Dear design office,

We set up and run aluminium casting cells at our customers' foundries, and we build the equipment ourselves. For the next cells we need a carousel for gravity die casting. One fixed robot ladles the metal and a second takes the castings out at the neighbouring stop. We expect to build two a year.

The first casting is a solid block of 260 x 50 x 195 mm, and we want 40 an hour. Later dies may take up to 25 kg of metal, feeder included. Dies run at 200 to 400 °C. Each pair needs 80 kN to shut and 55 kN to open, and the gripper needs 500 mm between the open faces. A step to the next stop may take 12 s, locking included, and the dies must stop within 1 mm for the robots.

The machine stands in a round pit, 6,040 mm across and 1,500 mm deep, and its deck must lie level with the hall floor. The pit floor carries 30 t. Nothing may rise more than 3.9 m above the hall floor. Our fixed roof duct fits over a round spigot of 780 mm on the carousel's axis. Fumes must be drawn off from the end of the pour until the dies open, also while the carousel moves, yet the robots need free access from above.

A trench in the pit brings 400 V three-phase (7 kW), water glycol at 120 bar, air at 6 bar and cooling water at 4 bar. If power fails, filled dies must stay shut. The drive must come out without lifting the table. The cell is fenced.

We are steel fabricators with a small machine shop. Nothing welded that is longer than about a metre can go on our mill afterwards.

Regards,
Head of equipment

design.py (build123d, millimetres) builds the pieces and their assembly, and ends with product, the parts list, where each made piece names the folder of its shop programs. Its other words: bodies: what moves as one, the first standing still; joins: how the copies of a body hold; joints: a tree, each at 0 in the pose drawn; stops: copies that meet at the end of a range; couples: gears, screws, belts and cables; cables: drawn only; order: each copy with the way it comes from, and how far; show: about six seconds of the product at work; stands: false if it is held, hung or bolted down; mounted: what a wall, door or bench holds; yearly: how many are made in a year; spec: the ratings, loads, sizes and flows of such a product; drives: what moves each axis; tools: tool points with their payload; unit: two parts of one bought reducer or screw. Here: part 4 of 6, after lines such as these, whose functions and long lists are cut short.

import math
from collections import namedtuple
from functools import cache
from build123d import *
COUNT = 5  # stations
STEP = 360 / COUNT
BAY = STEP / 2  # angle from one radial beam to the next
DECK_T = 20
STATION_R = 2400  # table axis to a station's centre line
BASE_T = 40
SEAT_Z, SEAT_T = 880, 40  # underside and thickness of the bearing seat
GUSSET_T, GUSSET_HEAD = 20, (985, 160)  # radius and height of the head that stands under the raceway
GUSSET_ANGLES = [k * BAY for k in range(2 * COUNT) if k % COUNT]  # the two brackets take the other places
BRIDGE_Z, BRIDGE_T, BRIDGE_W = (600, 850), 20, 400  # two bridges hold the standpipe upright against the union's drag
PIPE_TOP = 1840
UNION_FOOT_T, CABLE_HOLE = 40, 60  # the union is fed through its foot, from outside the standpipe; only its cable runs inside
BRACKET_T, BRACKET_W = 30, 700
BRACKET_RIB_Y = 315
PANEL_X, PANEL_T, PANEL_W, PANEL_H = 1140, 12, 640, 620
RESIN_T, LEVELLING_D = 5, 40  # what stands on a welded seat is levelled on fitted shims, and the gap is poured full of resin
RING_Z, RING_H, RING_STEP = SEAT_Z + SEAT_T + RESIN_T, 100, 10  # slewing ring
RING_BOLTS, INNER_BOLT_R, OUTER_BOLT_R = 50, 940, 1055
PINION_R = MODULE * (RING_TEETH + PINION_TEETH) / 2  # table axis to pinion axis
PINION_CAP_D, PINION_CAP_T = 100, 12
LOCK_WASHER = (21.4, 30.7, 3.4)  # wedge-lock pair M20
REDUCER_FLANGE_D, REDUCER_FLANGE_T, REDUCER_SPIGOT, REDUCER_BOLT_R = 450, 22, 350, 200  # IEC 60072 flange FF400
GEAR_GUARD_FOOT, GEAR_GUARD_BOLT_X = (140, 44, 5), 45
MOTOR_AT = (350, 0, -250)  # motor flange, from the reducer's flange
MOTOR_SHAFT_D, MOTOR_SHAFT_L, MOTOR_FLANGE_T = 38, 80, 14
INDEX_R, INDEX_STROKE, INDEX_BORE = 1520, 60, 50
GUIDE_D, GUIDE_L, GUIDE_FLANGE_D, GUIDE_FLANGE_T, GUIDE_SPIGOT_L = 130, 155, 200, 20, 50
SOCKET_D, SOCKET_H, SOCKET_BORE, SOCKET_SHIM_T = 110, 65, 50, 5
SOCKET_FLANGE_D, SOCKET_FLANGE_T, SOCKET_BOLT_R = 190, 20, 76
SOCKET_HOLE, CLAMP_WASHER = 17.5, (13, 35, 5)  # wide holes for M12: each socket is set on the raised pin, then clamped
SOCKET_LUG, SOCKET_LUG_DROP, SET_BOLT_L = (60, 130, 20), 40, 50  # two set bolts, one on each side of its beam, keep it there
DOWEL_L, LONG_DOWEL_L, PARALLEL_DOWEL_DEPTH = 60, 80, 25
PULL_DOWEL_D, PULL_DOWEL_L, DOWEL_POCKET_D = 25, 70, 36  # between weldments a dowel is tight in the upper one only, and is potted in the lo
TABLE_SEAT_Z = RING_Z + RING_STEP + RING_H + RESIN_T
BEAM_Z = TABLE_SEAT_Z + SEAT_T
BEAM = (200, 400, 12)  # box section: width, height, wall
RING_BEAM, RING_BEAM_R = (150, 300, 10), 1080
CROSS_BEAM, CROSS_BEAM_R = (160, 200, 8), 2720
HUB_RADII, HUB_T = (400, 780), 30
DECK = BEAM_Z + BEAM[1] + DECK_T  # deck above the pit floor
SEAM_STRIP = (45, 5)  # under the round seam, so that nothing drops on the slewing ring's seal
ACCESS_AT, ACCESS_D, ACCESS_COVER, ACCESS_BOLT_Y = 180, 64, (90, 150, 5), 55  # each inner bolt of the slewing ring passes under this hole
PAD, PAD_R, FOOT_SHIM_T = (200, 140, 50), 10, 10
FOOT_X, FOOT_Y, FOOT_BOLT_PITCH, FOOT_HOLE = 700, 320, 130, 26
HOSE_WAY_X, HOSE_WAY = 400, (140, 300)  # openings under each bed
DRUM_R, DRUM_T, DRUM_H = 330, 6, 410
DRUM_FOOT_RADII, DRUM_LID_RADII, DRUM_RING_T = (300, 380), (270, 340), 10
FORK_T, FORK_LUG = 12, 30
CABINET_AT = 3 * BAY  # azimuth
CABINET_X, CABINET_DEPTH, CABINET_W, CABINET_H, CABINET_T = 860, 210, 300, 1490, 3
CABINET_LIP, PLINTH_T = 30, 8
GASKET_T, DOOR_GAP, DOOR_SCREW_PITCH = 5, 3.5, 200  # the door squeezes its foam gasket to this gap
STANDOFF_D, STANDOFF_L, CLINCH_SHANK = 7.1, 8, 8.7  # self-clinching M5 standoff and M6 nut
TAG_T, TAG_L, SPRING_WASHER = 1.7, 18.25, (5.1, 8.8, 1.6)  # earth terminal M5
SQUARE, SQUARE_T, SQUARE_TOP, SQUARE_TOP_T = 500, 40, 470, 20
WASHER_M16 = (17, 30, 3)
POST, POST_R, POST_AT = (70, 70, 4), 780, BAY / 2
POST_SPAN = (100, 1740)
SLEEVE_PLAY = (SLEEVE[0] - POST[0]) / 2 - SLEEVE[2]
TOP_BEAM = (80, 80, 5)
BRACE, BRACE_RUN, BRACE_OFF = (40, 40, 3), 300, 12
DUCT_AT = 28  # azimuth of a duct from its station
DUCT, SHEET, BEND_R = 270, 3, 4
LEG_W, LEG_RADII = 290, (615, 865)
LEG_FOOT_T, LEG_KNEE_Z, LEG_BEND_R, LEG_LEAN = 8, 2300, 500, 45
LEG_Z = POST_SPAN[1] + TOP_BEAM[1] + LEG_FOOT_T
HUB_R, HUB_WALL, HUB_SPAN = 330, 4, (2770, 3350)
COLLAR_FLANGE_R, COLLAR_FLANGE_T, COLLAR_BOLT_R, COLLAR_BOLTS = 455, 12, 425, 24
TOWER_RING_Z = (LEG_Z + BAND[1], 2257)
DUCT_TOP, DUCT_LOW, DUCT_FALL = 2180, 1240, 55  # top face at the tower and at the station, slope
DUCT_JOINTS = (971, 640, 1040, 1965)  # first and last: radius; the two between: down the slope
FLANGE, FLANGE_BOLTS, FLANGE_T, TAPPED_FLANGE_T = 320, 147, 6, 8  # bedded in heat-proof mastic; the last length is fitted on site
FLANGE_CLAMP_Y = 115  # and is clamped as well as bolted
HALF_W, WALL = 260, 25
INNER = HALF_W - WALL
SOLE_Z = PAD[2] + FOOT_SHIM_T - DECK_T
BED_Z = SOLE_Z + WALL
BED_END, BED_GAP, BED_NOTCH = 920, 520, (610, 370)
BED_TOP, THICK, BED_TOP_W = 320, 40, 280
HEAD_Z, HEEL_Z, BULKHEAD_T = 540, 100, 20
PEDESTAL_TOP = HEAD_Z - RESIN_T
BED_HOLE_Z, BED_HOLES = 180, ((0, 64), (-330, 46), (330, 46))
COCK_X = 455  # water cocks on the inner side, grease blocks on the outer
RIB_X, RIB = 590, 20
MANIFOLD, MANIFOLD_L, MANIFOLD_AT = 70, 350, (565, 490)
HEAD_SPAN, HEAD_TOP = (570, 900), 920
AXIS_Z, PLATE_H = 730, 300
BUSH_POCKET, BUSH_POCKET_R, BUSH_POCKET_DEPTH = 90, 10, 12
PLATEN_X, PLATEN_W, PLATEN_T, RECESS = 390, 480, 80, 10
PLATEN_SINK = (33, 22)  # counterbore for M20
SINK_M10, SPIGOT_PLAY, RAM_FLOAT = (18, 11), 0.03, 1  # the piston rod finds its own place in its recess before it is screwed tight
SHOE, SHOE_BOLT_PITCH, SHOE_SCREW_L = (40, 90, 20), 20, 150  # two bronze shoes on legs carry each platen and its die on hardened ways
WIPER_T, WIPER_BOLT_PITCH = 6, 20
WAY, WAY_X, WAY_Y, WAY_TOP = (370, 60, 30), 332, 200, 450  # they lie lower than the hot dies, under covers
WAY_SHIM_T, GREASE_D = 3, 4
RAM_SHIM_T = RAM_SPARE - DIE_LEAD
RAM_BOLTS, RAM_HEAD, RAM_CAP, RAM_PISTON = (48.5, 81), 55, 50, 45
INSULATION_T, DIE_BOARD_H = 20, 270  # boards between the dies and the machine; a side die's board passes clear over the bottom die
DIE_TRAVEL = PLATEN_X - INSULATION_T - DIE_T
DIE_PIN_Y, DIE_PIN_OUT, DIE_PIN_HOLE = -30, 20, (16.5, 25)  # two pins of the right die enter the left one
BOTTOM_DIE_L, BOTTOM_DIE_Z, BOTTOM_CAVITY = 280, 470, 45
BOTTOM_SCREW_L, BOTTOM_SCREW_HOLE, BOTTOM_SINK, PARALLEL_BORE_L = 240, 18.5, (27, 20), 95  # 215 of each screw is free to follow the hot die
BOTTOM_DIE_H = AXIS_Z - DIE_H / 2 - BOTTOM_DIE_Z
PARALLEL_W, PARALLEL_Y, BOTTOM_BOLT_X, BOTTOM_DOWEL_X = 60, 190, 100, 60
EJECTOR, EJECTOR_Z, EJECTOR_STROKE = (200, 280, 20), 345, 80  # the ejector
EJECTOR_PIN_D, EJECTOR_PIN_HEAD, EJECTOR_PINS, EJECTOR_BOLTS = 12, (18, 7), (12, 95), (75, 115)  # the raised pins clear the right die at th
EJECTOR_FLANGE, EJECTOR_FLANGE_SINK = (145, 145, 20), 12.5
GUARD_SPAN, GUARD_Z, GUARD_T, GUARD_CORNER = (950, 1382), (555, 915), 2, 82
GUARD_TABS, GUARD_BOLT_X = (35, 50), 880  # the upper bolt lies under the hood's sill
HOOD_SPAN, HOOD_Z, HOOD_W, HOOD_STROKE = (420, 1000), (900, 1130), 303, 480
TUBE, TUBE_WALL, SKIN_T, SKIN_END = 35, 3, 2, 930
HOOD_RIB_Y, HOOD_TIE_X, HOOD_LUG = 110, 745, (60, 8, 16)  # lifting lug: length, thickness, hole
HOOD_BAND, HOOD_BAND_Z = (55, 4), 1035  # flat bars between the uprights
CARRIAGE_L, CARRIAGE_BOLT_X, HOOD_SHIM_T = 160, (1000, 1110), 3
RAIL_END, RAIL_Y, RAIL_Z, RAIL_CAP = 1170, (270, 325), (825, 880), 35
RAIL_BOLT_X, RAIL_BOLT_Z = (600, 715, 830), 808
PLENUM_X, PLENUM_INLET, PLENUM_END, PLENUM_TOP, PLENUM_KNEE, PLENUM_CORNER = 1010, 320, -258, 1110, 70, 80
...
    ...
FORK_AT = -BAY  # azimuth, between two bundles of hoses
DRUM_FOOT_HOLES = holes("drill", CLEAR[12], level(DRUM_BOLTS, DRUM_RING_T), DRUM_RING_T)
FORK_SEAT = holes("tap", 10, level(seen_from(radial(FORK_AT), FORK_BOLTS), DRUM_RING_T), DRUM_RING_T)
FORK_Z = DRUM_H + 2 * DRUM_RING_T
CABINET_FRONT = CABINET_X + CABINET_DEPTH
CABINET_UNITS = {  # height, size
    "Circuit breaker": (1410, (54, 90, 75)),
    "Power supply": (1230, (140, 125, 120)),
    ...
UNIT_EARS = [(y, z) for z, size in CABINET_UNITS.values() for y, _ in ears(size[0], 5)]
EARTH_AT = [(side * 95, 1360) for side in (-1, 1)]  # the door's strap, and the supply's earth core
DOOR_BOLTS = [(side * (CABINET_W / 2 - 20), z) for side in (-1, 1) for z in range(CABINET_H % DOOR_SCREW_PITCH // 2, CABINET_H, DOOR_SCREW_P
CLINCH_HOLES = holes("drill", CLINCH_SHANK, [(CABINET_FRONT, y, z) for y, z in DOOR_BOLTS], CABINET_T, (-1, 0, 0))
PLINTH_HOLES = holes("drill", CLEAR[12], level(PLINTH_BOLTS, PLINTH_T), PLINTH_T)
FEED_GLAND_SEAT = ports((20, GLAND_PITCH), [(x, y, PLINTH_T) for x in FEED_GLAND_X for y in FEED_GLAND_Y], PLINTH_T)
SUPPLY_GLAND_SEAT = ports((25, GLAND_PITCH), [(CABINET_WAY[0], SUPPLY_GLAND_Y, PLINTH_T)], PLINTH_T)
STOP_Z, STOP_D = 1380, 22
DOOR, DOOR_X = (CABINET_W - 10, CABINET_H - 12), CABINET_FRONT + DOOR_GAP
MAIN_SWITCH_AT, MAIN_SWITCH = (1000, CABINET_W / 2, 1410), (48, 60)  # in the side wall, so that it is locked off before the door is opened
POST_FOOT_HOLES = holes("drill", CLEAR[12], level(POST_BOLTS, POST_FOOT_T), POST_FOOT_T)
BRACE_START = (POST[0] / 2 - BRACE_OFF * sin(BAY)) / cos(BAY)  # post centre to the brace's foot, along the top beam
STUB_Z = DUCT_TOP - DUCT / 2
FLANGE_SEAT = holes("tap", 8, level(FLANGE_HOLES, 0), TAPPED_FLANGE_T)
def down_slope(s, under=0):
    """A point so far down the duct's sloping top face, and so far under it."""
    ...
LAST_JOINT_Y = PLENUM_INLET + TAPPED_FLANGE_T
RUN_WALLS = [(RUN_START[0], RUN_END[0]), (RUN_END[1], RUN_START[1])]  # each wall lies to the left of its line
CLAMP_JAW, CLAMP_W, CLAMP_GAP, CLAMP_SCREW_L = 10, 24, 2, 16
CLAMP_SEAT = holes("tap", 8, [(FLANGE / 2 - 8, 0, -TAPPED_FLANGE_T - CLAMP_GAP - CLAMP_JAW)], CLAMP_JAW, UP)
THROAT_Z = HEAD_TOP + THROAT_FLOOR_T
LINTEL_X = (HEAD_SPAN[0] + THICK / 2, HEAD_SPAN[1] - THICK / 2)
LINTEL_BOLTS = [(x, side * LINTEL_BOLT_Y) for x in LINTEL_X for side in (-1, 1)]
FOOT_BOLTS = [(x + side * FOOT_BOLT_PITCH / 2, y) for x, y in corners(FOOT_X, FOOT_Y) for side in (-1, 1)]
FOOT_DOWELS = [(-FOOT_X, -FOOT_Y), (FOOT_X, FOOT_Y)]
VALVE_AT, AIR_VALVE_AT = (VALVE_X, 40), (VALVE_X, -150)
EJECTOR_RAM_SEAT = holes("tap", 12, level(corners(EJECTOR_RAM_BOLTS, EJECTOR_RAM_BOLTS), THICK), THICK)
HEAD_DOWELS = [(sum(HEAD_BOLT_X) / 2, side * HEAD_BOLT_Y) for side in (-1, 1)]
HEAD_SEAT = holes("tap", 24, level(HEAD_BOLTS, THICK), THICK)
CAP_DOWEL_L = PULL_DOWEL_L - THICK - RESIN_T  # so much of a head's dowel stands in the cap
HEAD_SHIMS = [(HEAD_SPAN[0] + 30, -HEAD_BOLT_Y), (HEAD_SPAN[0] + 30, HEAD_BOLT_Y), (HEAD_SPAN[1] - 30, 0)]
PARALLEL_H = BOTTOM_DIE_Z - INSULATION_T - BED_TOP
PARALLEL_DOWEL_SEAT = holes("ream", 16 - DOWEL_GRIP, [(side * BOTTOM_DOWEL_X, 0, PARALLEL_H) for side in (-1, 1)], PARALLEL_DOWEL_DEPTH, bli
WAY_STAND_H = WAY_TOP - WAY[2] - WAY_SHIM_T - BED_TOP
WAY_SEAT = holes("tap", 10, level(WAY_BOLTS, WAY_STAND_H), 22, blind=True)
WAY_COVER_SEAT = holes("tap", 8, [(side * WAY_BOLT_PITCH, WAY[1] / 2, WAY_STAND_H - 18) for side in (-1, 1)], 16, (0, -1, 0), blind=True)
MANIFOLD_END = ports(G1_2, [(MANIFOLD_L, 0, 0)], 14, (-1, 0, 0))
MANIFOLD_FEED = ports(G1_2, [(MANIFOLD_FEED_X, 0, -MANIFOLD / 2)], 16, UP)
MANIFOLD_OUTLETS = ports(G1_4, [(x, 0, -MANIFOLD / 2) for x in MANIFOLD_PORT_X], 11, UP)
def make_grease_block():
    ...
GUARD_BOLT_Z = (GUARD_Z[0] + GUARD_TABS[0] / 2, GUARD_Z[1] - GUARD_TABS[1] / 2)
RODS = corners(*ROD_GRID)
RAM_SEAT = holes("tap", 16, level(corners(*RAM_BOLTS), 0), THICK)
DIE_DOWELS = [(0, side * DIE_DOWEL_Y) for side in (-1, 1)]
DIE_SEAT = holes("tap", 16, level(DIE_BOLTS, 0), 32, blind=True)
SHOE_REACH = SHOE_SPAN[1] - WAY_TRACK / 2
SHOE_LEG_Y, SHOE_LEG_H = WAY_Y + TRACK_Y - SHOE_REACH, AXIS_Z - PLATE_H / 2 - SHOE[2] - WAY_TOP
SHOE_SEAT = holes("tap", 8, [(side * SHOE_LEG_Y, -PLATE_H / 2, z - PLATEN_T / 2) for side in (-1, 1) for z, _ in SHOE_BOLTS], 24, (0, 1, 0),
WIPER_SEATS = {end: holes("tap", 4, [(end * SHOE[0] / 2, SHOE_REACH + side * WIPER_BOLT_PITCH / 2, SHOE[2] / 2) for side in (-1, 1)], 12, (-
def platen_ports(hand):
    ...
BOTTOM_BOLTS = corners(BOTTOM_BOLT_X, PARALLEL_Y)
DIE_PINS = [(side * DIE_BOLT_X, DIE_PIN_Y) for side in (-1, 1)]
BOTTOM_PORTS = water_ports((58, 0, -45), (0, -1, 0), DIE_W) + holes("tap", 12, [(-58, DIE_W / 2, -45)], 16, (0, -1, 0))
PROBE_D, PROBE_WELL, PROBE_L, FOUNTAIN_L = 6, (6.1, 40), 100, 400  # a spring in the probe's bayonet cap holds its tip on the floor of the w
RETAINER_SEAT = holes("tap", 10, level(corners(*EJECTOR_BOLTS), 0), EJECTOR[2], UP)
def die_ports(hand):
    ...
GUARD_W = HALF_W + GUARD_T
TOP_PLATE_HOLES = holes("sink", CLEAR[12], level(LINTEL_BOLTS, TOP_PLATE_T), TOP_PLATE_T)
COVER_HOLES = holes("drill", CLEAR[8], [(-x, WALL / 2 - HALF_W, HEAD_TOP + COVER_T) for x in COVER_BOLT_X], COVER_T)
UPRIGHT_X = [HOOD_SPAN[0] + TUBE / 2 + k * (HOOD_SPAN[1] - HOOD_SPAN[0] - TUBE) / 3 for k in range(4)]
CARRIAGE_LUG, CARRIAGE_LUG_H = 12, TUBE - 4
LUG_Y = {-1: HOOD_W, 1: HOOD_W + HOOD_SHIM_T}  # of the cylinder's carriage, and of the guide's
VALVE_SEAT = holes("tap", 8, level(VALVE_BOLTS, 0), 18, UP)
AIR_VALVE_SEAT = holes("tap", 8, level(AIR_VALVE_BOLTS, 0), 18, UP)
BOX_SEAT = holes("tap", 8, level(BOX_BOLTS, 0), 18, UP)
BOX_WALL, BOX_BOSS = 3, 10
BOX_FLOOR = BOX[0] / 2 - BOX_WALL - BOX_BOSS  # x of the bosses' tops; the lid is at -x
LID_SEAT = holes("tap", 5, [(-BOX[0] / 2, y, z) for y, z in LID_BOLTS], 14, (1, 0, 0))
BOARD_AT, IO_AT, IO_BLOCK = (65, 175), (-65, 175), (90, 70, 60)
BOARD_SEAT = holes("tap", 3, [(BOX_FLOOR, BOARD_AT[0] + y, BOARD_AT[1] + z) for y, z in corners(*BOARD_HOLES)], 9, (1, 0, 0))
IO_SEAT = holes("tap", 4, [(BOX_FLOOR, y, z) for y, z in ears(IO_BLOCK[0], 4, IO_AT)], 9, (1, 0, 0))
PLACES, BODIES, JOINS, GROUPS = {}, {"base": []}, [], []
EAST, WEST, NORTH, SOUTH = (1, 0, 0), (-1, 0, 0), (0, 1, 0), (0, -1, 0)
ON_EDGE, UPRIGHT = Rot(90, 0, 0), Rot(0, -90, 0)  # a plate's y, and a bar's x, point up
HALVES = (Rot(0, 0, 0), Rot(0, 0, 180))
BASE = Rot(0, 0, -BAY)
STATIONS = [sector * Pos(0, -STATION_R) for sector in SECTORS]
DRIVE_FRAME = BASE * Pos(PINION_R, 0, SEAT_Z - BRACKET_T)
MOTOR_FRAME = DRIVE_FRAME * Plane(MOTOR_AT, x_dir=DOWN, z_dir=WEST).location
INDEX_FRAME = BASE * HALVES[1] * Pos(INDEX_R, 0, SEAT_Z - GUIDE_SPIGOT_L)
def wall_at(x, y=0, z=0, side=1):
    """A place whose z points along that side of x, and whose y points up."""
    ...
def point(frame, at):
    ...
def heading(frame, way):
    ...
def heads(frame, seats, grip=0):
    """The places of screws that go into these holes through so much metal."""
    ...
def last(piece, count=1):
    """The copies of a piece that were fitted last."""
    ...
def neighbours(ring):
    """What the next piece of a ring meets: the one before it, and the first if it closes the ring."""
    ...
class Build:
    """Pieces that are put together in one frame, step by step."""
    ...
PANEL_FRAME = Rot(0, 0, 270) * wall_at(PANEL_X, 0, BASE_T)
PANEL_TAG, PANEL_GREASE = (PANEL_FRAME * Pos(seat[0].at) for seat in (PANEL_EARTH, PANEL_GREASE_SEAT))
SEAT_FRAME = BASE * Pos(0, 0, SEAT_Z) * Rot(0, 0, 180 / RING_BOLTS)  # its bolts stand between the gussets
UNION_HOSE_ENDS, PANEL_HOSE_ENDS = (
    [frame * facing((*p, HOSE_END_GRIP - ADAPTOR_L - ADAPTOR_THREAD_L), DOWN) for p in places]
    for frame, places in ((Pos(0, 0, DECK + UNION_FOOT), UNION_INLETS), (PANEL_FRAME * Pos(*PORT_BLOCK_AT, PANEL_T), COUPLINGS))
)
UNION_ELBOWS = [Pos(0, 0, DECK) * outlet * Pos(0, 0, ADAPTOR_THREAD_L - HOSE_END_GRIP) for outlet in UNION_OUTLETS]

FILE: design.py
def build_base():
    base = Build(BASE, "base")
    rings = [base.put("Base ring")]
    rings.append(base.put("Base ring", HALVES[1], to=rings))
    shells = []
    for half, ring in zip(HALVES, rings):
        shells.append(base.put("Base shell", half * Pos(0, 0, BASE_T), travel=1000, to=[ring, *shells]))
    for angle in GUSSET_ANGLES:
        base.put("Base gusset", Rot(0, 0, angle) * ON_EDGE, travel=1000, to=[rings[angle > 180], shells[angle > 180]])
    pipe = []
    for z, piece in zip(BRIDGE_Z, ("Short pipe", "Standpipe")):
        bridge = base.put("Bridge", Pos(0, 0, z), to=shells + pipe)
        pipe = [base.put(piece, Pos(0, 0, z + BRIDGE_T), to=[bridge])]
    base.put("Pipe flange", BASE.inverse() * Pos(0, 0, PIPE_TOP), to=pipe)
    brackets = []
    for half, piece in zip(HALVES, ("Drive bracket", "Index bracket")):
        brackets.append(base.put(piece, half * Pos(0, 0, SEAT_Z - BRACKET_T), heading(half, EAST), to=shells))
        for side in (-1, 1):
            base.put("Bracket rib", half * Pos(0, side * (BRACKET_RIB_Y + GUSSET_T / 2)) * ON_EDGE, heading(half, EAST), 900, to=[brackets[-1], shells[(side < 0) == (half is HALVES[0])]])
    base.put("Base seat", BASE.inverse() * SEAT_FRAME, travel=1100, to=shells + brackets + last("Base gusset", len(GUSSET_ANGLES)))
    base.put("Gear sill", Pos(0, 0, SEAT_Z), to=brackets[:1])
    base.put("Service panel", PANEL_FRAME, SOUTH, to=[rings[1]])
    for piece, at, seats, ear, length in (("Inlet box", INLET_BOX_AT, PANEL_HOLES[:2], 5, 16), ("Port block", PORT_BLOCK_AT, PANEL_HOLES[2:4], 10, 20), ("Index valve", INDEX_VALVE_AT, PANEL_HOLES[4:], 10, 20)):
        base.put(piece, PANEL_FRAME * Pos(*at, PANEL_T), SOUTH)
        base.drive(f"Bolt M8x{length}", heads(PANEL_FRAME, seats, ear))
    base.drive("Hose end", PANEL_HOSE_ENDS, 100)
    base.put("Pit stop", PANEL_FRAME * Pos(*PIT_STOP_AT, PANEL_T), SOUTH)
    base.drive("Screw M4x10", heads(PANEL_FRAME, PIT_STOP_SEAT, 4))
    base.drive("Grease block", [PANEL_GREASE])
    base.earth(PANEL_TAG)
    return base


def fit_ring(site):
    seat = SEAT_FRAME * Pos(0, 0, SEAT_T)
    site.drive("Levelling shim", [seat * Pos(*p) for p in levelling_places(INNER_BOLT_R)], to=last("Base seat"), join="glue")
    site.step([site.enter("Slewing ring inner", seat * Pos(0, 0, RESIN_T), "base"), site.enter("Slewing ring outer", Pos(0, 0, RING_Z), "table")], UP, 1000)
    site.pour("Lower resin bed", seat, last("Base seat"))
    site.drive("Bolt M24x140", heads(SEAT_FRAME, BASE_SEAT_HOLES, RING_H + RESIN_T))


def fit_table(site):
    ring = Pos(0, 0, TABLE_SEAT_Z - RESIN_T)
    site.drive("Levelling shim", [ring * Pos(*p) for p in levelling_places(OUTER_BOLT_R)], to=last("Slewing ring outer"), join="glue")
    site.take("table", build_table(), travel=1000)
    site.pour("Upper resin bed", ring, last("Slewing ring outer"))
    for p in OUTER_BOLTS:
        over_bracket = abs(point(BASE.inverse(), p)[1]) < BRACKET_W / 2
        site.fiddle("Bolt M24x140", [facing((*p, RING_Z + RING_STEP), DOWN)], 700 if over_bracket else 160, (*(2 * v for v in p), 0))


def fit_drive(site):
    """The geared motor goes in, and comes out, from below with its pinion on and the table in place."""
    drive = Build(DRIVE_FRAME, "base")
    drive.unit({"Reducer case": "base", "Reducer output": "pinion", "Reducer input": "rotor"}, Pos(), UP, 0)
    motor = {"Motor housing": "base", "Motor brake": "base", "Motor cowl": "base", "Motor encoder": "base", "Motor rotor": "rotor"}
    drive.unit(motor, DRIVE_FRAME.inverse() * MOTOR_FRAME, EAST, 200)
    for place in heads(Pos(), MOTOR_SEAT, MOTOR_FLANGE_T):
        drive.fiddle("Bolt M12x30", [place], 35, (0, place.position.Y, place.position.Z - MOTOR_AT[2]))
    seat = PINION_BORE_L + PINION_CAP_T
    for piece, z in (("Pinion", 0), ("Pinion cap", PINION_BORE_L), ("Lock washer", seat), ("Bolt M20x50", seat + LOCK_WASHER[2])):
        drive.put(piece, Pos(0, 0, z), travel=200, body="pinion")
    site.take("geared motor", drive, path=[(0, 0, -PINION_L - 20), (*polar(900, -BAY), 0)])
    bracket = BASE * Pos(0, 0, SEAT_Z - BRACKET_T)
    site.drive("Bolt M16x50", heads(bracket, REDUCER_SEAT, REDUCER_FLANGE_T), 500)
    guard = Build(BASE * Pos(0, 0, SEAT_Z), "base")
    wall = guard.put("Gear guard wall")
    guard.put("Gear guard roof", Pos(0, 0, GEAR_GUARD_H), to=[wall])
    for side in (-1, 1):
        guard.put("Gear guard foot", Pos(PINION_R, side * GEAR_GUARD_FOOT_Y), (0, side, 0), to=[wall])
    site.take("gear guard", guard, heading(BASE, EAST))
    site.drive("Bolt M8x20", heads(bracket, GEAR_GUARD_SEAT, GEAR_GUARD_FOOT[2]), 100)


def fit_index(site):
    bracket = BASE * HALVES[1] * Pos(0, 0, SEAT_Z - BRACKET_T)
    site.put("Index guide", INDEX_FRAME)
    site.drive("Screw M12x45", heads(bracket, INDEX_GUIDE_SEAT, GUIDE_FLANGE_T))
    site.drive("Grease nipple", heads(INDEX_FRAME, NIPPLE_SEAT))
    cylinder = Build(INDEX_FRAME, "base")
    cylinder.unit({"Index cylinder": "base", "Index rod": "index pin"}, Pos(), UP, 0)
    cylinder.put("Index pin", Pos(0, 0, INDEX_ROD_OUT), body="index pin")
    site.take("index cylinder", cylinder, DOWN, 300)
    site.drive("Screw M10x30", heads(INDEX_FRAME, INDEX_CYLINDER_SEAT, 15))
    site.put("Home switch", bracket * Pos(*HOME_SWITCH_AT, BRACKET_T))
    site.drive("Screw M6x16", heads(bracket, HOME_SWITCH_SEAT, 6))


def build_table():
    table = Build(Pos(), "table")
    place = Pos(0, 0, TABLE_SEAT_Z) * Rot(0, 0, -180 / RING_BOLTS)
    seats = [table.put("Table seat", place)]
    seats.append(table.put("Table seat", place * HALVES[1], to=seats))
    frames = [radial((k + 0.5) * BAY) for k in range(2 * COUNT)]
    beams = [table.put("Radial beam", frame * Pos(0, 0, BEAM_Z + BEAM[1] / 2), to=[seats[(k - 2) % (2 * COUNT) // COUNT]]) for k, frame in enumerate(frames)]
    table.put("Table hub", Pos(0, 0, BEAM_Z - HUB_T), DOWN, to=beams)
    crossing, top = [], DECK - DECK_T
    for k in range(2 * COUNT):
        bay, ends = Rot(0, 0, k * BAY), [beams[k - 1], beams[k]]
        table.put("Ring beam", bay * Pos(0, -RING_BEAM_R, BEAM_Z + RING_BEAM[1] / 2), to=ends)
        crossing.append(table.put("Cross beam", bay * Pos(0, -CROSS_BEAM_R, top - CROSS_BEAM[1] / 2), to=ends))
    rims = []
    for k in range(COUNT):
        frame = radial(k * STEP, top)
        rims.append(table.put("Rim", frame, heading(radial(k * STEP + BAY), EAST), to=beams[2 * k : 2 * k + 2] + neighbours(rims)))
    for k, station in enumerate(STATIONS):
        for x, y in corners(FOOT_X, FOOT_Y):
            under = crossing[2 * k] if y < 0 else beams[2 * k - (x < 0)]
            table.put("Station pad", station * Pos(x, y, -DECK_T), to=[under])
    lugs = [[frame * Pos(INDEX_R, 0, BEAM_Z) * half * Pos(0, -BEAM[0] / 2) * ON_EDGE for half in HALVES] for frame in frames[::2]]
    for pair, beam in zip(lugs, beams[::2]):
        for lug in pair:
            table.put("Socket lug", lug, DOWN, to=[beam])
    centre = Build(Pos(0, 0, top), "table")
    disc = centre.put("Deck centre", to=beams)
    for k in range(2 * COUNT):
        centre.put("Seam strip", Rot(0, 0, k * BAY) * Pos(0, 0, -SEAM_STRIP[1]), DOWN, 100, to=[disc])
    table.take("deck centre", centre)
    for frame, pair in zip(frames[::2], lugs):
        place, beam = frame * Pos(INDEX_R, 0, SOCKET_Z), frame * Pos(0, 0, BEAM_Z + BEAM[1] / 2)
        table.put("Socket shim", place * Pos(0, 0, SOCKET_H), DOWN)
        socket = Build(place, "table")
        socket.put("Index bush", way=DOWN, to=[socket.put("Index socket")], join="press")
        table.take("socket", socket, DOWN)
        table.drive("Clamp washer", heads(beam, SOCKET_SEAT, SOCKET_SHIM_T + SOCKET_FLANGE_T))
        table.drive("Screw M12x45", heads(beam, SOCKET_SEAT, SOCKET_SHIM_T + SOCKET_FLANGE_T + CLAMP_WASHER[2]))
        out = SET_BOLT_L - SOCKET_LUG[2] - (BEAM[0] - SOCKET_FLANGE_D) / 2
        for piece, grip in (("Nut M16", 0), (f"Bolt M16x{SET_BOLT_L}", out)):
            table.drive(piece, [head for lug in pair for head in heads(lug, SET_BOLT_SEAT, grip)], 100)
    return table


def lay_deck(site):
    plates = [("Open deck" if k % 2 else "Station deck", Pos(0, 0, DECK - DECK_T) * Rot(0, 0, k * BAY)) for k in range(2 * COUNT)]
    for piece, place in plates:
        if piece == "Open deck":
            site.put(piece, place)
            continue
        plate = Build(place, "table")
        deck = plate.put(piece)
        for x in (-HOSE_WAY_X, HOSE_WAY_X):
            plate.put("Hose kerb", Pos(x, -STATION_R, DECK_T), to=[deck])
        site.take("deck plate", plate)
    site.drive("Countersunk screw M12x35", [head for _, place in plates for head in heads(place, DECK_PLATE_HOLES)])
    site.put("Access cover", Pos(0, 0, DECK) * ACCESS_FRAME)
    site.drive("Bolt M8x20", heads(Pos(0, 0, DECK - DECK_T), DISC_ACCESS_SEAT, ACCESS_COVER[2]))


def fit_column(site):
    deck = Pos(0, 0, DECK)
    site.unit({"Union core": "base", "Union housing": "table"}, deck, UP, 600)
    site.drive("Bolt M12x60", heads(Pos(0, 0, PIPE_TOP), PIPE_FLANGE_HOLES, UNION_FOOT_T), 80, body="base")
    site.drive("Hose end", UNION_HOSE_ENDS, 100, body="base")
    drum = Build(deck, "table")
    foot = drum.put("Drum foot")
    shell = drum.put("Drum shell", Pos(0, 0, DRUM_RING_T) * Rot(0, 0, 90), to=[foot])
    lid = Pos(0, 0, DRUM_RING_T + DRUM_H)
    drum.put("Drum lid", lid, to=[shell])
    site.take("drum", drum, travel=1500)
    site.drive("Bolt M12x30", heads(deck, DRUM_FOOT_HOLES))
    site.put("Torque fork", deck * radial(FORK_AT, FORK_Z), heading(radial(FORK_AT), EAST))
    site.drive("Bolt M10x25", heads(deck * lid, FORK_SEAT, FORK_T))
    site.drive("Hose elbow", UNION_ELBOWS, 200)


CABINET_FRAME = radial(CABINET_AT, DECK)
UNIT_X, HANGING = CABINET_X + STANDOFF_L, Rot(0, 0, -90)
BODY_TAGS = [wall_at(UNIT_X, y, PLINTH_T + z) * HANGING for y, z in EARTH_AT]
DOOR_TAG = wall_at(DOOR_X + CABINET_T - STANDOFF_L, EARTH_AT[0][0], PLINTH_T + EARTH_AT[0][1], -1) * HANGING
BOND_TAGS = [Pos(*BOND_AT[0], PLINTH_T) * HALVES[1], Pos(*BOND_AT[1])]


def fit_cabinet(site):
    cabinet, floor = Build(CABINET_FRAME, "table"), Pos(0, 0, PLINTH_T)
    body = cabinet.put("Cabinet body", floor)
    cabinet.drive("Standoff", [floor * wall_at(UNIT_X, y, z, -1) for y, z in UNIT_EARS + EARTH_AT], to=[body])
    cabinet.fiddle("Clinch nut", [floor * wall_at(CABINET_FRONT - CABINET_T, y, z, -1) for y, z in DOOR_BOLTS], 50, (0, 0, CABINET_H), to=[body])
    rails = [cabinet.put("Cabinet rail", floor * wall_at(CABINET_FRONT - CABINET_T, 0, z), EAST, to=[body]) for z in (CABINET_LIP / 2, CABINET_H - CABINET_LIP / 2)]
    cabinet.put("Cabinet plinth", way=DOWN, to=[body, rails[0]])
    cabinet.put("Cabinet roof", floor * Pos(CABINET_X + CABINET_DEPTH / 2, 0, CABINET_H), to=[body, rails[1]])
    side = floor * Pos(*MAIN_SWITCH_AT) * Rot(-90, 0, 0)
    cabinet.put("Switch handle", side, NORTH, 100)
    cabinet.fiddle("Main switch", [side * Pos(0, 0, -CABINET_T)], -40, (CABINET_DEPTH, 0, 0))
    for piece, seats in (("Feed gland", FEED_GLAND_SEAT), ("Supply gland", SUPPLY_GLAND_SEAT)):
        cabinet.fiddle(piece, heads(Pos(), seats), 50, (CABINET_DEPTH, 0, 0))
    for piece, (z, _) in CABINET_UNITS.items():
        cabinet.put(piece, floor * wall_at(UNIT_X, 0, z), EAST)
    cabinet.drive("Screw M5x10", [floor * wall_at(UNIT_X + 4, y, z) for y, z in UNIT_EARS], 300)
    for place in BODY_TAGS:
        cabinet.earth(place)
    door_frame, front = floor * wall_at(DOOR_X), Pos(0, STOP_Z, CABINET_T)
    door = Build(CABINET_FRAME * door_frame, "table")
    door.drive("Standoff", [Pos(*EARTH_AT[0], CABINET_T - STANDOFF_L)], to=[door.put("Cabinet door")])
    door.put("Door gasket", way=DOWN, to=last("Cabinet door"), join="glue")
    door.earth(door_frame.inverse() * DOOR_TAG)
    door.put("Stop button", front, travel=100)
    door.put("Stop nut", Pos(0, STOP_Z, -6), DOWN, 100)
    cabinet.take("door", door, EAST)
    cabinet.drive("Screw M6x16", heads(floor, CLINCH_HOLES, CABINET_T + DOOR_GAP))
    site.take("cabinet", cabinet)
    site.drive("Bolt M12x25", heads(CABINET_FRAME, PLINTH_HOLES))
    for place in BOND_TAGS:
        site.earth(CABINET_FRAME * place)


WAYS = [Pos(x, y, BED_TOP) * HALVES[y < 0] for x, y in corners(WAY_X, WAY_Y)]  # the feet of their stands; y points away from the dies
MANIFOLDS = {side: Pos(side * MANIFOLD_AT[0], HALF_W, MANIFOLD_AT[1]) * Rot(0, 0, 90) for side in (1, -1)}  # supply, return
WATER_VALVES = [MANIFOLDS[1] * Plane(port.at, x_dir=NORTH, z_dir=DOWN).location for port in MANIFOLD_OUTLETS[1:]]
RELIEF_FRAME = MANIFOLDS[-1] * wall_at(MANIFOLD_L)
AIR_COCK_FRAME = Pos(BED_HOLES[1][0], -HALF_W, BED_HOLE_Z) * ON_EDGE


def build_bed(frame):
    bed = Build(frame, "table")
    sole = bed.put("Sole", Pos(0, 0, SOLE_Z))
    sides = [bed.put("Bed side", Pos(0, y) * ON_EDGE, to=[sole]) for y in (-INNER, HALF_W)]
    for side, sign in zip(sides, (-1, 1)):
        for x in (-RIB_X, RIB_X):
            bed.put("Bed rib", Pos(x, sign * (HALF_W + RIB / 2), BED_Z), to=[sole, side])
    top = bed.put("Bed top", Pos(0, 0, BED_TOP - THICK), NORTH, 700, to=sides)
    for end in HALVES:
        bed.put("Parallel", end * Pos(0, PARALLEL_Y, BED_TOP), to=[top])
        walls = [bed.put("Bulkhead", end * wall_at(BED_NOTCH[0]), to=[sole, top, *sides]), bed.put("End wall", end * wall_at(BED_END - BULKHEAD_T), to=sides)]
        bed.put("Pedestal cap", end * Pos(0, 0, PEDESTAL_TOP - THICK), to=sides + walls)
    for place in WAYS:
        bed.put("Way stand", place, to=[top])
    for place in MANIFOLDS.values():
        bed.put("Manifold", place, NORTH, to=sides[1:])
    return bed


def fit_ways(bed):
    for piece, z in (("Way shim", WAY_STAND_H), ("Slide way", WAY_TOP - BED_TOP)):
        bed.drive(piece, [place * Pos(0, 0, z) for place in WAYS])
    bed.drive("Screw M10x40", [head for place in WAYS for head in heads(place, WAY_SEAT, WAY_SHIM_T + WAY[2] - SINK_M10[1])])


def fit_way_covers(bed):
    for place in WAYS:
        bed.put("Way cover", place, heading(place, NORTH), 200)
    bed.drive("Bolt M8x16", [head for place in WAYS for head in heads(place, WAY_COVER_SEAT, SHEET)])


def fit_fittings(bed):
    supply, back = MANIFOLDS.values()
    bed.drive("Manifold plug", heads(supply, MANIFOLD_END))
    bed.drive("Relief valve", [RELIEF_FRAME])
    bed.drive("Feed tail", heads(supply, MANIFOLD_FEED) + heads(back, MANIFOLD_FEED))
    bed.drive("Hose tail", heads(supply, MANIFOLD_OUTLETS[:1]) + heads(back, MANIFOLD_OUTLETS[:1]))
    bed.drive("Check valve", heads(back, MANIFOLD_OUTLETS[1:]))
    bed.drive("Water valve", WATER_VALVES)
    bed.drive("Water cock", [Pos(x, HALF_W, BED_HOLE_Z) * Rot(-90, 0, 180) for x in (-COCK_X, COCK_X)])
    bed.drive("Grease block", [Pos(x, -HALF_W, BED_HOLE_Z) * ON_EDGE for x in (-COCK_X, COCK_X)])
    x = BED_HOLES[1][0]
    bed.put("Air cock", AIR_COCK_FRAME, SOUTH, 200)
    bed.follow([bed.enter("Air cock nut", AIR_COCK_FRAME * Pos(0, 0, -WALL - 8))], [(0, INNER, 0), (-HOSE_WAY_X - x, 0, 0), (0, 0, -BED_TOP)])


def fit_controls(bed):
    lift = 80  # over the sill of the end wall
    for piece, at, seats in (("Valve block", VALVE_AT, VALVE_SEAT), ("Air valve", AIR_VALVE_AT, AIR_VALVE_SEAT)):
        place = Pos(*at, BED_Z)
        bed.follow([bed.enter(piece, place)], [(0, 0, lift), (400, 0, 0)])
        bed.drive("Bolt M8x40", heads(place, seats, WALL))
    place = Pos(BOX_X, 0, BED_Z)
    box = Build(bed.frame * place, "table")
    box.put("Junction box")
    box.put("Valve board", wall_at(BOX_FLOOR, *BOARD_AT, -1), WEST, 200)
    box.drive("Screw M3x8", heads(Pos(), BOARD_SEAT, BOARD_T))
    box.put("IO block", wall_at(BOX_FLOOR, *IO_AT, -1), WEST, 200)
    box.drive("Screw M4x10", heads(Pos(), IO_SEAT, 4))
    box.put("Box lid", wall_at(-BOX[0] / 2, 0, BOX[2] / 2, -1), WEST, 200)
    box.drive("Screw M5x12", heads(Pos(), LID_SEAT, BOX_WALL))
    bed.take("junction box", box, path=[(0, 0, lift), (-400, 0, 0)])
    bed.drive("Bolt M8x40", heads(place, BOX_SEAT, WALL))


def fit_probes(build, die, seats, body=None):
    for piece, place in zip(("Water fountain", "Gallery plug", "Thermocouple"), heads(die, seats)):
        build.drive(piece, [place], FOUNTAIN_L + 50, body=body)


BOTTOM_DIE_FRAME = Pos(0, 0, BOTTOM_DIE_Z + BOTTOM_DIE_H)


def fit_ejector(bed, body):
    flange = Pos(0, 0, BED_TOP)
    bed.unit({"Ejector cylinder": "table", "Ejector rod": body}, flange, UP, 500)
    bed.drive("Screw M12x35", heads(flange * Pos(0, 0, -THICK), EJECTOR_RAM_SEAT, EJECTOR_FLANGE[2] - EJECTOR_FLANGE_SINK))
    plates, top = Build(bed.frame * Pos(0, 0, EJECTOR_Z), body), Pos(0, 0, EJECTOR[2])
    plates.put("Ejector plate")
    plates.drive("Ejector pin", [top * Pos(*p) for p in corners(*EJECTOR_PINS)], 50)
    plates.put("Pin retainer", top, travel=250)
    plates.drive("Screw M10x25", heads(top, RETAINER_SEAT, EJECTOR[2] - SINK_M10[1]))
    bed.take("ejector", plates)
    bed.drive("Screw M16x40", [Pos(0, 0, EJECTOR_Z) * top], 300, body=body)
    for end, parallel in zip(HALVES, last("Parallel", 2)):
        foot = end * Pos(0, PARALLEL_Y, BED_TOP)
        bed.drive("Dowel 16x80", heads(foot, PARALLEL_DOWEL_SEAT, 1 - PARALLEL_DOWEL_DEPTH), to=[parallel])
        bed.put("Die strip", foot * Pos(0, 0, PARALLEL_H))
    bed.put("Bottom die", BOTTOM_DIE_FRAME)
    bed.drive(f"Screw M16x{BOTTOM_SCREW_L}", [BOTTOM_DIE_FRAME * Pos(*p, -BOTTOM_SINK[1]) for p in BOTTOM_BOLTS], 300)
    fit_probes(bed, BOTTOM_DIE_FRAME, BOTTOM_PORTS)


RAM_FRAME, PLATEN_FRAME, DIE_FRAME = (wall_at(x, 0, AXIS_Z, -1) for x in (HEAD_SPAN[1], PLATEN_X, DIE_TRAVEL))
SHIMS = {1: 0, -1: RAM_SHIM_T}  # under the right and the left cylinder

def build_head(frame, cheek, slide, shim):
    head = Build(frame, "table")
    base = head.put("Head base", Pos(0, 0, HEAD_Z))
    faces = [wall_at(x, 0, AXIS_Z, side) for x, side in zip(HEAD_SPAN, (-1, 1))]
    plates = [head.put("Guide plate", face, to=[base]) for face in faces]
    lintels = [head.put("Lintel", Pos(x, 0, HEAD_TOP - THICK), to=[plate]) for x, plate in zip(LINTEL_X, plates)]
    for y, way in ((-INNER, SOUTH), (HALF_W, NORTH)):
        head.put(cheek, Pos(0, y) * ON_EDGE, way, to=[base, *plates, *lintels])
    for face, plate in zip(faces, plates):
        head.drive("Guide bush", [face * Pos(*p, -BUSH_POCKET_DEPTH) for p in RODS], to=[plate])
    if shim:
        head.put("Cylinder shim", RAM_FRAME, EAST)
    head.unit({"Slide cylinder": "table", "Slide rod": slide}, RAM_FRAME, EAST, 600, shim)
    head.drive("Screw M16x90", heads(faces[1], RAM_SEAT, RAM_HEAD + shim), 500)
    platen = Build(frame * PLATEN_FRAME, slide)
    platen.put("Platen")
    for half in HALVES:
        shoe = PLATEN_FRAME.inverse() * Pos(PLATEN_X + PLATEN_T / 2, 0, WAY_TOP) * half * Pos(0, SHOE_LEG_Y)
        platen.put("Shoe leg", shoe * Pos(0, 0, SHOE[2]), SOUTH, 100)
        platen.put("Slide shoe", shoe, SOUTH, 100)
        platen.drive("Way wiper", [shoe * wall_at(end * SHOE[0] / 2, SHOE_REACH, SHOE[2] / 2, end) for end in WIPER_SEATS])
        platen.drive("Screw M4x16", [head for seats in WIPER_SEATS.values() for head in heads(shoe, seats, WIPER_T)])
    platen.drive(f"Screw M8x{SHOE_SCREW_L}", heads(Pos(), SHOE_SEAT, SHOE[2] + SHOE_LEG_H), 200)
    for p in RODS:
        platen.put("Guide rod", Pos(*p, RECESS - PLATEN_T), DOWN, 100)
    platen.drive("Screw M20x80", [Pos(*p, -PLATEN_SINK[1]) for p in RODS])
    head.take("platen", platen, WEST, 1200)
    head.drive("Screw M20x80", [PLATEN_FRAME * Pos(0, 0, -PLATEN_SINK[1])], body=slide)
    return head


def fit_head(bed, end, hand, slide):
    cap = last("Pedestal cap", 2)[hand < 0]
    head = build_head(bed.frame * end, "Hood cheek" if hand > 0 else "Plain cheek", slide, SHIMS[hand])
    fit_probes(head, PLATEN_FRAME, platen_ports(hand), slide)
    head.drive("Dowel 16x80", [PLATEN_FRAME * Pos(*p, (INSULATION_T - LONG_DOWEL_L) / 2) for p in DIE_DOWELS], to=last("Platen"), body=slide)
    head.put("Die board", PLATEN_FRAME, WEST, body=slide)
    if hand > 0:
        die = Build(head.frame * DIE_FRAME, slide)  # its guide pins are pressed in first, while it lies on its back on the press table
        die.drive("Dowel 16x60", [Pos(*p, DIE_PIN_OUT - DOWEL_L) for p in DIE_PINS], to=[die.put("Right die")])
        head.take("pinned die", die, WEST)
    else:
        head.put("Left die", DIE_FRAME, WEST, body=slide)
    head.drive("Shoulder screw", heads(PLATEN_FRAME, DIE_SEAT), 200, body=slide)
    fit_probes(head, DIE_FRAME, die_ports(hand), slide)
    seat = end * Pos(0, 0, PEDESTAL_TOP)
    bed.drive("Levelling shim", [seat * Pos(*p) for p in HEAD_SHIMS], to=[cap], join="glue")  # they set the rods parallel to the ways
    bed.take("head", head)
    bed.drive("Pull dowel", [seat * Pos(*p, -CAP_DOWEL_L) for p in HEAD_DOWELS], 450, to=last("Head base"))
    bed.pour("Head resin bed", seat, [cap])
    bed.drive("Bolt M24x80", heads(seat * Pos(0, 0, -THICK), HEAD_SEAT, THICK + RESIN_T), 400)
    guard = Build(bed.frame * end, "table")
    guard.put("Guard roof", Pos(0, 0, GUARD_Z[1]), to=[guard.put("Guard wall")])
    bed.take("guard", guard, heading(end, EAST))
    bed.drive("Bolt M8x16", [end * facing((GUARD_BOLT_X, side * GUARD_W, z), (0, side, 0)) for side in (-1, 1) for z in GUARD_BOLT_Z])


def fit_covers(bed):
    place = HALVES[1] * Pos(0, 0, HEAD_TOP)
    bed.put("Top plate", place)
    bed.drive("Countersunk screw M12x35", heads(place, TOP_PLATE_HOLES))
    bed.put("Sloping cover")
    bed.drive("Bolt M8x16", heads(Pos(), COVER_HOLES))


def duct_joints():
    """The four flanged joints of a duct, from the tower outward; z points upstream."""
    sloping = [Plane((r, 0, z), x_dir=NORTH, z_dir=(cos(DUCT_FALL), 0, -sin(DUCT_FALL))).location for r, z in (down_slope(s, DUCT / 2) for s in DUCT_JOINTS[1:3])]
    return [wall_at(DUCT_JOINTS[0], 0, STUB_Z), *sloping, wall_at(DUCT_JOINTS[3], 0, DUCT_LOW - DUCT / 2)]


LAST_JOINT = Plane((PLENUM_X + DUCT / 2, LAST_JOINT_Y, DUCT_LOW - DUCT / 2), x_dir=EAST, z_dir=NORTH).location


def fit_plenum(bed):
    plenum = Build(bed.frame, "table")
    floor = plenum.put("Throat floor", Pos(0, 0, HEAD_TOP))
    face = plenum.put("Plenum face", wall_at(PLENUM_X), EAST, to=[floor, plenum.put("Throat", to=[floor])])
    belly = plenum.put("Plenum belly", way=EAST, to=[face])
    back = plenum.put("Plenum back", way=EAST, to=[face])
    cheek = plenum.put("Plenum cheek", way=EAST, to=[face, back, belly])
    plenum.put("Tapped flange", LAST_JOINT, NORTH, to=[face, belly, back, cheek])
    bed.take("plenum", plenum)
    bed.drive("Screw M12x25", [Pos(*p, THROAT_Z) for p in LINTEL_BOLTS], 250)


def fit_hood(bed, body):
    mid, low, high = HOOD_W - TUBE / 2, HOOD_Z[0] + TUBE / 2, HOOD_Z[1] - TUBE / 2
    for side, piece in ((-1, "Hood cylinder"), (1, "Hood guide")):
        bed.unit({piece: "table", f"{piece} carriage": body}, Pos(), (0, side, 0), 300)
        bed.drive("Bolt M8x30", [facing((x, side * (RAIL_Y[0] + 4), RAIL_BOLT_Z), (0, side, 0)) for x in RAIL_BOLT_X])
    hood, across = Build(bed.frame, body), Rot(0, 0, 90)
    ends = [hood.put("Hood end", Pos(UPRIGHT_X[0], 0, high) * across)]
    ribs = [hood.put("Hood rib", Pos(0, y, high), to=ends) for y in (-HOOD_RIB_Y, HOOD_RIB_Y)]
    tie = hood.put("Hood tie", Pos(HOOD_TIE_X, 0, high) * across, to=ribs)
    hood.put("Hood lug", Pos(HOOD_TIE_X - TUBE / 2, 0, HOOD_Z[1] - TUBE) * ON_EDGE, to=[tie])
    ends.append(hood.put("Hood end", Pos(UPRIGHT_X[-1], 0, high) * across, to=ribs))
    sills = []
    for side in (-1, 1):
        eave = hood.put("Hood eave", Pos(0, side * mid, high), to=ends)
        uprights = [hood.put("Hood upright", Pos(x, side * mid) * UPRIGHT, DOWN, to=[eave]) for x in UPRIGHT_X]
        for k in range(len(uprights) - 1):
            hood.put("Hood band", Pos(sum(UPRIGHT_X[k : k + 2]) / 2, side * (mid + 8), HOOD_BAND_Z) * ON_EDGE, DOWN, to=uprights[k : k + 2])
        place = Pos(0, side * mid, low) * Rot(90 - 90 * side, 0, 0)
        sills.append(hood.put("Hood sill", place, DOWN, to=uprights))
        hood.put("Nut bar", place, EAST, 300, to=sills[-1:])
    hood.put("Hood skin", way=DOWN, to=ribs + sills + ends[:1])
    bed.take("hood", hood, path=[(-HOOD_STROKE - 100, 0, 0), (0, 0, 400)])
    bed.put("Hood shim", Pos(0, LUG_Y[1], HOOD_Z[0]) * ON_EDGE, EAST, 300, body=body)
    bed.drive("Bolt M8x30", [facing((x, side * (LUG_Y[side] + CARRIAGE_LUG), low), (0, side, 0)) for side in (-1, 1) for x in CARRIAGE_BOLT_X], body=body)


def fit_station(site, k):
    frame = STATIONS[k]
    bed = build_bed(frame)
    fit_fittings(bed)
    fit_controls(bed)
    fit_ejector(bed, f"ejector {k + 1}")
    fit_ways(bed)
    fit_head(bed, HALVES[0], 1, f"right slide {k + 1}")
    fit_head(bed, HALVES[1], -1, f"left slide {k + 1}")
    fit_way_covers(bed)
    fit_covers(bed)
    fit_plenum(bed)
    fit_hood(bed, f"hood {k + 1}")
    site.drive("Foot shim", [frame * Pos(*p, SOLE_Z - FOOT_SHIM_T) for p in corners(FOOT_X, FOOT_Y)])
    site.take("station", bed, travel=1500)
    for side in (-FOOT_Y, FOOT_Y):
        site.fiddle("Bolt M24x70", [frame * Pos(x, y, BED_Z) for x, y in FOOT_BOLTS if y == side], 80, heading(frame, (0, 2 * side, 0)))
    for (x, y), pad in zip(FOOT_DOWELS, (1, 4)):
        site.pour("Dowel grout", frame * Pos(x, y, SOLE_Z - FOOT_SHIM_T), [f"Station pad-{4 * k + pad}"])  # through the sole's hole; the dowel goes in while it is wet
        site.fiddle("Pull dowel", [frame * Pos(x, y, BED_Z - PULL_DOWEL_L)], 90, heading(frame, (0, 2 * y, 0)), to=last("Sole"))


LEG_FRAMES = [radial(DUCT_AT + k * STEP) for k in range(COUNT)]


def fit_square_plate(site):
    frame = Pos(0, 0, DECK) * SQUARE_FRAME
    plate = Build(frame, "table")
    base = plate.put("Square base")
    for piece in ("Square top", "Square boss"):
        plate.put(piece, Pos(0, 0, SQUARE_T), to=[base])
    site.take("square plate", plate)
    for piece, z in (("Washer M16", 0), ("Bolt M16x80", WASHER_M16[2])):
        site.drive(piece, [frame * Pos(*p, SQUARE_T + SQUARE_TOP_T + z) for p in SQUARE_BOLTS])


def fit_tower(site):
    tower, posts, beams, feet = Build(Pos(0, 0, DECK), "table"), [], [], []
    frames = [Rot(0, 0, POST_AT + BAY + k * STEP) * Pos(0, -POST_R * cos(BAY)) for k in range(COUNT)]
    for k, frame in enumerate(frames):
        beams.append(tower.put("Top beam", frame * Pos(0, 0, POST_SPAN[1] + TOP_BEAM[1] / 2), to=neighbours(beams)))
    for k, frame in enumerate(POST_FRAMES):
        raised = k == COUNT - 1  # this post stands on the square plate
        posts.append(tower.put("Post", frame * UPRIGHT, DOWN, to=[beams[k - 1], beams[k]]))
        sleeve = tower.put("Short sleeve" if raised else "Post sleeve", frame * Pos(SLEEVE_PLAY, SLEEVE_PLAY) * UPRIGHT, DOWN, to=posts[-1:])
        feet.append(frame * Pos(0, 0, raised * (SQUARE_T + SQUARE_TOP_T)))
        tower.put("Post foot", feet[-1], DOWN, to=[sleeve])
    for k, frame in enumerate(frames):
        for piece, half, side, post in (("Left brace", HALVES[0], -1, posts[k]), ("Right brace", HALVES[1], 1, posts[(k + 1) % COUNT])):
            place = frame * Pos(side * (POST_R * sin(BAY) - BRACE_START), -BRACE_OFF, POST_SPAN[1] - BRACE_RUN) * half * Rot(0, -45, 0)
            tower.put(piece, place, DOWN, to=[post, beams[k]])
    site.take("tower", tower, travel=2000)
    for foot in feet:
        for place, p in zip(heads(tower.frame * foot, POST_FOOT_HOLES), POST_BOLTS):
            site.fiddle("Bolt M12x30", [place], 200, heading(foot, p))
    return beams


def fit_collector(site, beams):
    collector, backs, cheeks = Build(Pos(0, 0, DECK), "table"), [], []
    hub = collector.put("Collector hub", radial(DUCT_AT - BAY))
    collector.put("Hub floor", Pos(0, 0, HUB_SPAN[0]), DOWN, to=[hub])
    for frame, beam in zip(LEG_FRAMES, beams):
        out = heading(frame, EAST)
        walls = [collector.put(piece, frame * ON_EDGE, out, to=[hub]) for piece in ("Leg belly", "Leg back")]
        sides = [collector.put("Leg cheek", frame * Pos(0, side * (LEG_W - SHEET) / 2) * ON_EDGE, heading(frame, (0, side, 0)), 40, to=[hub, *walls]) for side in (-1, 1)]
        JOINS.append([collector.put("Leg foot", frame * Pos(sum(LEG_RADII) / 2, 0, LEG_Z - LEG_FOOT_T), DOWN, to=walls + sides), beam, "weld"])
        backs.append(walls[1])
        cheeks += sides
    for z in TOWER_RING_Z:
        ring = Build(collector.frame * radial(DUCT_AT, z), "table")
        ring.put("Ring band", Rot(0, 0, BAY), DOWN, to=[ring.put("Tower ring", to=backs + cheeks)])
        collector.take("ring", ring, travel=1700)
    flange = collector.put("Collar flange", Pos(0, 0, HUB_SPAN[1]), to=[hub])
    collector.put("Collar", Pos(0, 0, HUB_SPAN[1] + COLLAR_FLANGE_T) * Rot(0, 0, 90), to=[flange])
    for frame, back in zip(LEG_FRAMES, backs):
        out, halves = heading(frame, EAST), []
        for half in HALVES:
            halves.append(collector.put("Stub half", frame * wall_at(LEG_RADII[1], 0, STUB_Z) * half, out, to=[back, *halves]))
        collector.put("Tapped flange", frame * duct_joints()[0], out, to=halves)
    site.take("collector", collector)


def build_elbow(frame, name, start, end):
    elbow = Build(frame, "table")
    cheek = elbow.put(f"{name} cheek", Pos(0, SHEET / 2 - DUCT / 2) * ON_EDGE)
    walls = [elbow.put(f"{name} {wall}", ON_EDGE, NORTH, to=[cheek]) for wall in ("back", "belly")]
    walls += [cheek, elbow.put(f"{name} cheek", Pos(0, DUCT / 2 - SHEET / 2) * ON_EDGE, NORTH, to=walls)]
    elbow.put("Duct flange", start, heading(start, DOWN), to=walls)
    elbow.put("Tapped flange", end, heading(end, UP), to=walls)
    return elbow


def bolt_flanges(site, joint, covered=()):
    for side, seats in ((-1, FLANGE_SEAT[:4]), (1, FLANGE_SEAT[4:])):
        site.fiddle("Bolt M8x16", heads(joint, [seat for seat in seats if seat not in covered], FLANGE_T), 18, heading(joint, (side * 300, 0, 0)))


def fit_duct(site, k):
    frame, joints = Pos(0, 0, DECK) * LEG_FRAMES[k], duct_joints()
    straight, halves = Build(frame * joints[1], "table"), []
    flange = straight.put("Duct flange")
    for half in HALVES:
        halves.append(straight.put("Straight half", Pos(0, 0, FLANGE_T) * half, to=[flange, *halves]))
    straight.put("Tapped flange", Pos(0, 0, DUCT_JOINTS[2] - DUCT_JOINTS[1]), to=halves)
    run = Build(STATIONS[k], "table")
    walls = [run.put("Run lid", Pos(0, 0, DUCT_LOW - DUCT))]
    for piece, (a, b) in zip(("Short run wall", "Long run wall"), RUN_WALLS):
        walls.append(run.put(piece, Pos(*a, DUCT_LOW - DUCT / 2) * Rot(0, 0, math.degrees(math.atan2(b[1] - a[1], b[0] - a[0]))), to=walls[:1]))
    walls.append(run.put("Run lid", Pos(0, 0, DUCT_LOW - SHEET), to=walls[1:]))
    run.put("Duct flange", STATIONS[k].inverse() * frame * joints[3], to=walls[::3])
    run.put("Duct flange", LAST_JOINT, to=walls[::3])
    lengths = (build_elbow(frame, "Upper", *joints[:2]), straight, build_elbow(frame, "Lower", *joints[2:]), run)
    for length, joint, way in zip(lengths, joints, (*[heading(frame, NORTH)] * 3, UP)):
        site.take("duct", length, way, 400)
        bolt_flanges(site, frame * joint)
    bolt_flanges(site, STATIONS[k] * LAST_JOINT, FLANGE_SEAT[1:2])  # the slanting wall stands over one hole
    clamps = [frame * joints[3] * half * Pos(0, y) for half in HALVES for y in (-FLANGE_CLAMP_Y, FLANGE_CLAMP_Y)]
    for place in clamps:
        site.put("Flange clamp", place, heading(place, EAST), 100)
    site.drive(f"Bolt M8x{CLAMP_SCREW_L}", [head for place in clamps for head in heads(place, CLAMP_SEAT, CLAMP_SCREW_L - CLAMP_JAW - CLAMP_GAP)], 30)


def erect():
    site = Build(Pos(), "base")
    site.steps += build_base().steps
    fit_ring(site)
    fit_index(site)
    site.body = "table"
    fit_table(site)
    site.body = "base"
    fit_drive(site)
    site.body = "table"
    lay_deck(site)
    fit_column(site)
    fit_cabinet(site)
    fit_square_plate(site)
    for k in range(COUNT):
        fit_station(site, k)
    fit_collector(site, fit_tower(site))
    for k in range(COUNT):
        fit_duct(site, k)
    return site.steps


ORDER = erect()

if __name__ == "__main__":
    assembly = Compound(children=[
        *[at * make_base_ring() for at in PLACES["Base ring"]],  # Base ring
        *[at * make_base_shell() for at in PLACES["Base shell"]],  # Base shell
        *[at * make_base_gusset() for at in PLACES["Base gusset"]],  # Base gusset
        *[at * make_bridge() for at in PLACES["Bridge"]],  # Bridge
        *[at * make_short_pipe() for at in PLACES["Short pipe"]],  # Short pipe
        *[at * make_standpipe() for at in PLACES["Standpipe"]],  # Standpipe
        *[at * make_pipe_flange() for at in PLACES["Pipe flange"]],  # Pipe flange
        *[at * make_drive_bracket() for at in PLACES["Drive bracket"]],  # Drive bracket
        *[at * make_bracket_rib() for at in PLACES["Bracket rib"]],  # Bracket rib
        *[at * make_index_bracket() for at in PLACES["Index bracket"]],  # Index bracket
        *[at * make_base_seat() for at in PLACES["Base seat"]],  # Base seat
        *[at * make_gear_sill() for at in PLACES["Gear sill"]],  # Gear sill
        *[at * make_service_panel() for at in PLACES["Service panel"]],  # Service panel
        *[at * make_inlet_box() for at in PLACES["Inlet box"]],  # Inlet box
        *[at * make_hex_bolt(8, 16) for at in PLACES["Bolt M8x16"]],  # Bolt M8x16
        *[at * make_port_block() for at in PLACES["Port block"]],  # Port block
        *[at * make_hex_bolt(8, 20) for at in PLACES["Bolt M8x20"]],  # Bolt M8x20
        *[at * make_hose_end() for at in PLACES["Hose end"]],  # Hose end
        *[at * make_hose_elbow() for at in PLACES["Hose elbow"]],  # Hose elbow
        *[at * make_index_valve() for at in PLACES["Index valve"]],  # Index valve
        *[at * make_pit_stop() for at in PLACES["Pit stop"]],  # Pit stop
        *[at * make_grease_block() for at in PLACES["Grease block"]],  # Grease block
        *[at * make_earth_tag() for at in PLACES["Earth tag"]],  # Earth tag
        *[at * make_washer(SPRING_WASHER) for at in PLACES["Spring washer"]],  # Spring washer
        *[at * make_cap_screw(5, 10) for at in PLACES["Screw M5x10"]],  # Screw M5x10
        *[at * make_slewing_ring_inner() for at in PLACES["Slewing ring inner"]],  # Slewing ring inner
        *[at * make_slewing_ring_outer() for at in PLACES["Slewing ring outer"]],  # Slewing ring outer
        *[at * make_levelling_shim() for at in PLACES["Levelling shim"]],  # Levelling shim
        *[at * make_ring_resin(*LOWER_RESIN) for at in PLACES["Lower resin bed"]],  # Lower resin bed
        *[at * make_ring_resin(*UPPER_RESIN) for at in PLACES["Upper resin bed"]],  # Upper resin bed
        *[at * make_hex_bolt(24, 140) for at in PLACES["Bolt M24x140"]],  # Bolt M24x140
        *[at * make_index_guide() for at in PLACES["Index guide"]],  # Index guide
        *[at * make_cap_screw(12, 45) for at in PLACES["Screw M12x45"]],  # Screw M12x45
        *[at * make_grease_nipple() for at in PLACES["Grease nipple"]],  # Grease nipple
        *[at * make_index_cylinder() for at in PLACES["Index cylinder"]],  # Index cylinder
        *[at * make_index_rod() for at in PLACES["Index rod"]],  # Index rod
        *[at * make_cap_screw(10, 30) for at in PLACES["Screw M10x30"]],  # Screw M10x30
        *[at * make_index_pin() for at in PLACES["Index pin"]],  # Index pin
        *[at * make_home_switch() for at in PLACES["Home switch"]],  # Home switch
        *[at * make_cap_screw(6, 16) for at in PLACES["Screw M6x16"]],  # Screw M6x16
        *[at * make_table_seat() for at in PLACES["Table seat"]],  # Table seat
        *[at * make_radial_beam() for at in PLACES["Radial beam"]],  # Radial beam
        *[at * make_table_hub() for at in PLACES["Table hub"]],  # Table hub
        *[at * make_ring_beam() for at in PLACES["Ring beam"]],  # Ring beam
        *[at * make_cross_beam() for at in PLACES["Cross beam"]],  # Cross beam
        *[at * make_rim() for at in PLACES["Rim"]],  # Rim
        *[at * make_station_pad() for at in PLACES["Station pad"]],  # Station pad
        *[at * make_socket_lug() for at in PLACES["Socket lug"]],  # Socket lug
        *[at * make_seam_strip() for at in PLACES["Seam strip"]],  # Seam strip
        *[at * make_socket_shim() for at in PLACES["Socket shim"]],  # Socket shim
        *[at * make_deck_centre() for at in PLACES["Deck centre"]],  # Deck centre
        *[at * make_index_socket() for at in PLACES["Index socket"]],  # Index socket
        *[at * make_index_bush() for at in PLACES["Index bush"]],  # Index bush
        *[at * make_washer(CLAMP_WASHER) for at in PLACES["Clamp washer"]],  # Clamp washer
        *[at * make_nut() for at in PLACES["Nut M16"]],  # Nut M16
        *[at * make_reducer_case() for at in PLACES["Reducer case"]],  # Reducer case
        *[at * make_reducer_output() for at in PLACES["Reducer output"]],  # Reducer output
        *[at * make_reducer_input() for at in PLACES["Reducer input"]],  # Reducer input
        *[at * make_motor_housing() for at in PLACES["Motor housing"]],  # Motor housing
        *[at * make_motor_brake() for at in PLACES["Motor brake"]],  # Motor brake
        *[at * make_motor_cowl() for at in PLACES["Motor cowl"]],  # Motor cowl
        *[at * make_motor_encoder() for at in PLACES["Motor encoder"]],  # Motor encoder
        *[at * make_motor_rotor() for at in PLACES["Motor rotor"]],  # Motor rotor
        *[at * make_hex_bolt(12, 30) for at in PLACES["Bolt M12x30"]],  # Bolt M12x30
        *[at * make_pinion() for at in PLACES["Pinion"]],  # Pinion
        *[at * make_pinion_cap() for at in PLACES["Pinion cap"]],  # Pinion cap
        *[at * make_washer(LOCK_WASHER) for at in PLACES["Lock washer"]],  # Lock washer
        *[at * make_hex_bolt(20, 50) for at in PLACES["Bolt M20x50"]],  # Bolt M20x50
        *[at * make_hex_bolt(16, 50) for at in PLACES["Bolt M16x50"]],  # Bolt M16x50
        *[at * make_gear_guard_wall() for at in PLACES["Gear guard wall"]],  # Gear guard wall
        *[at * make_gear_guard_roof() for at in PLACES["Gear guard roof"]],  # Gear guard roof
        *[at * make_gear_guard_foot() for at in PLACES["Gear guard foot"]],  # Gear guard foot
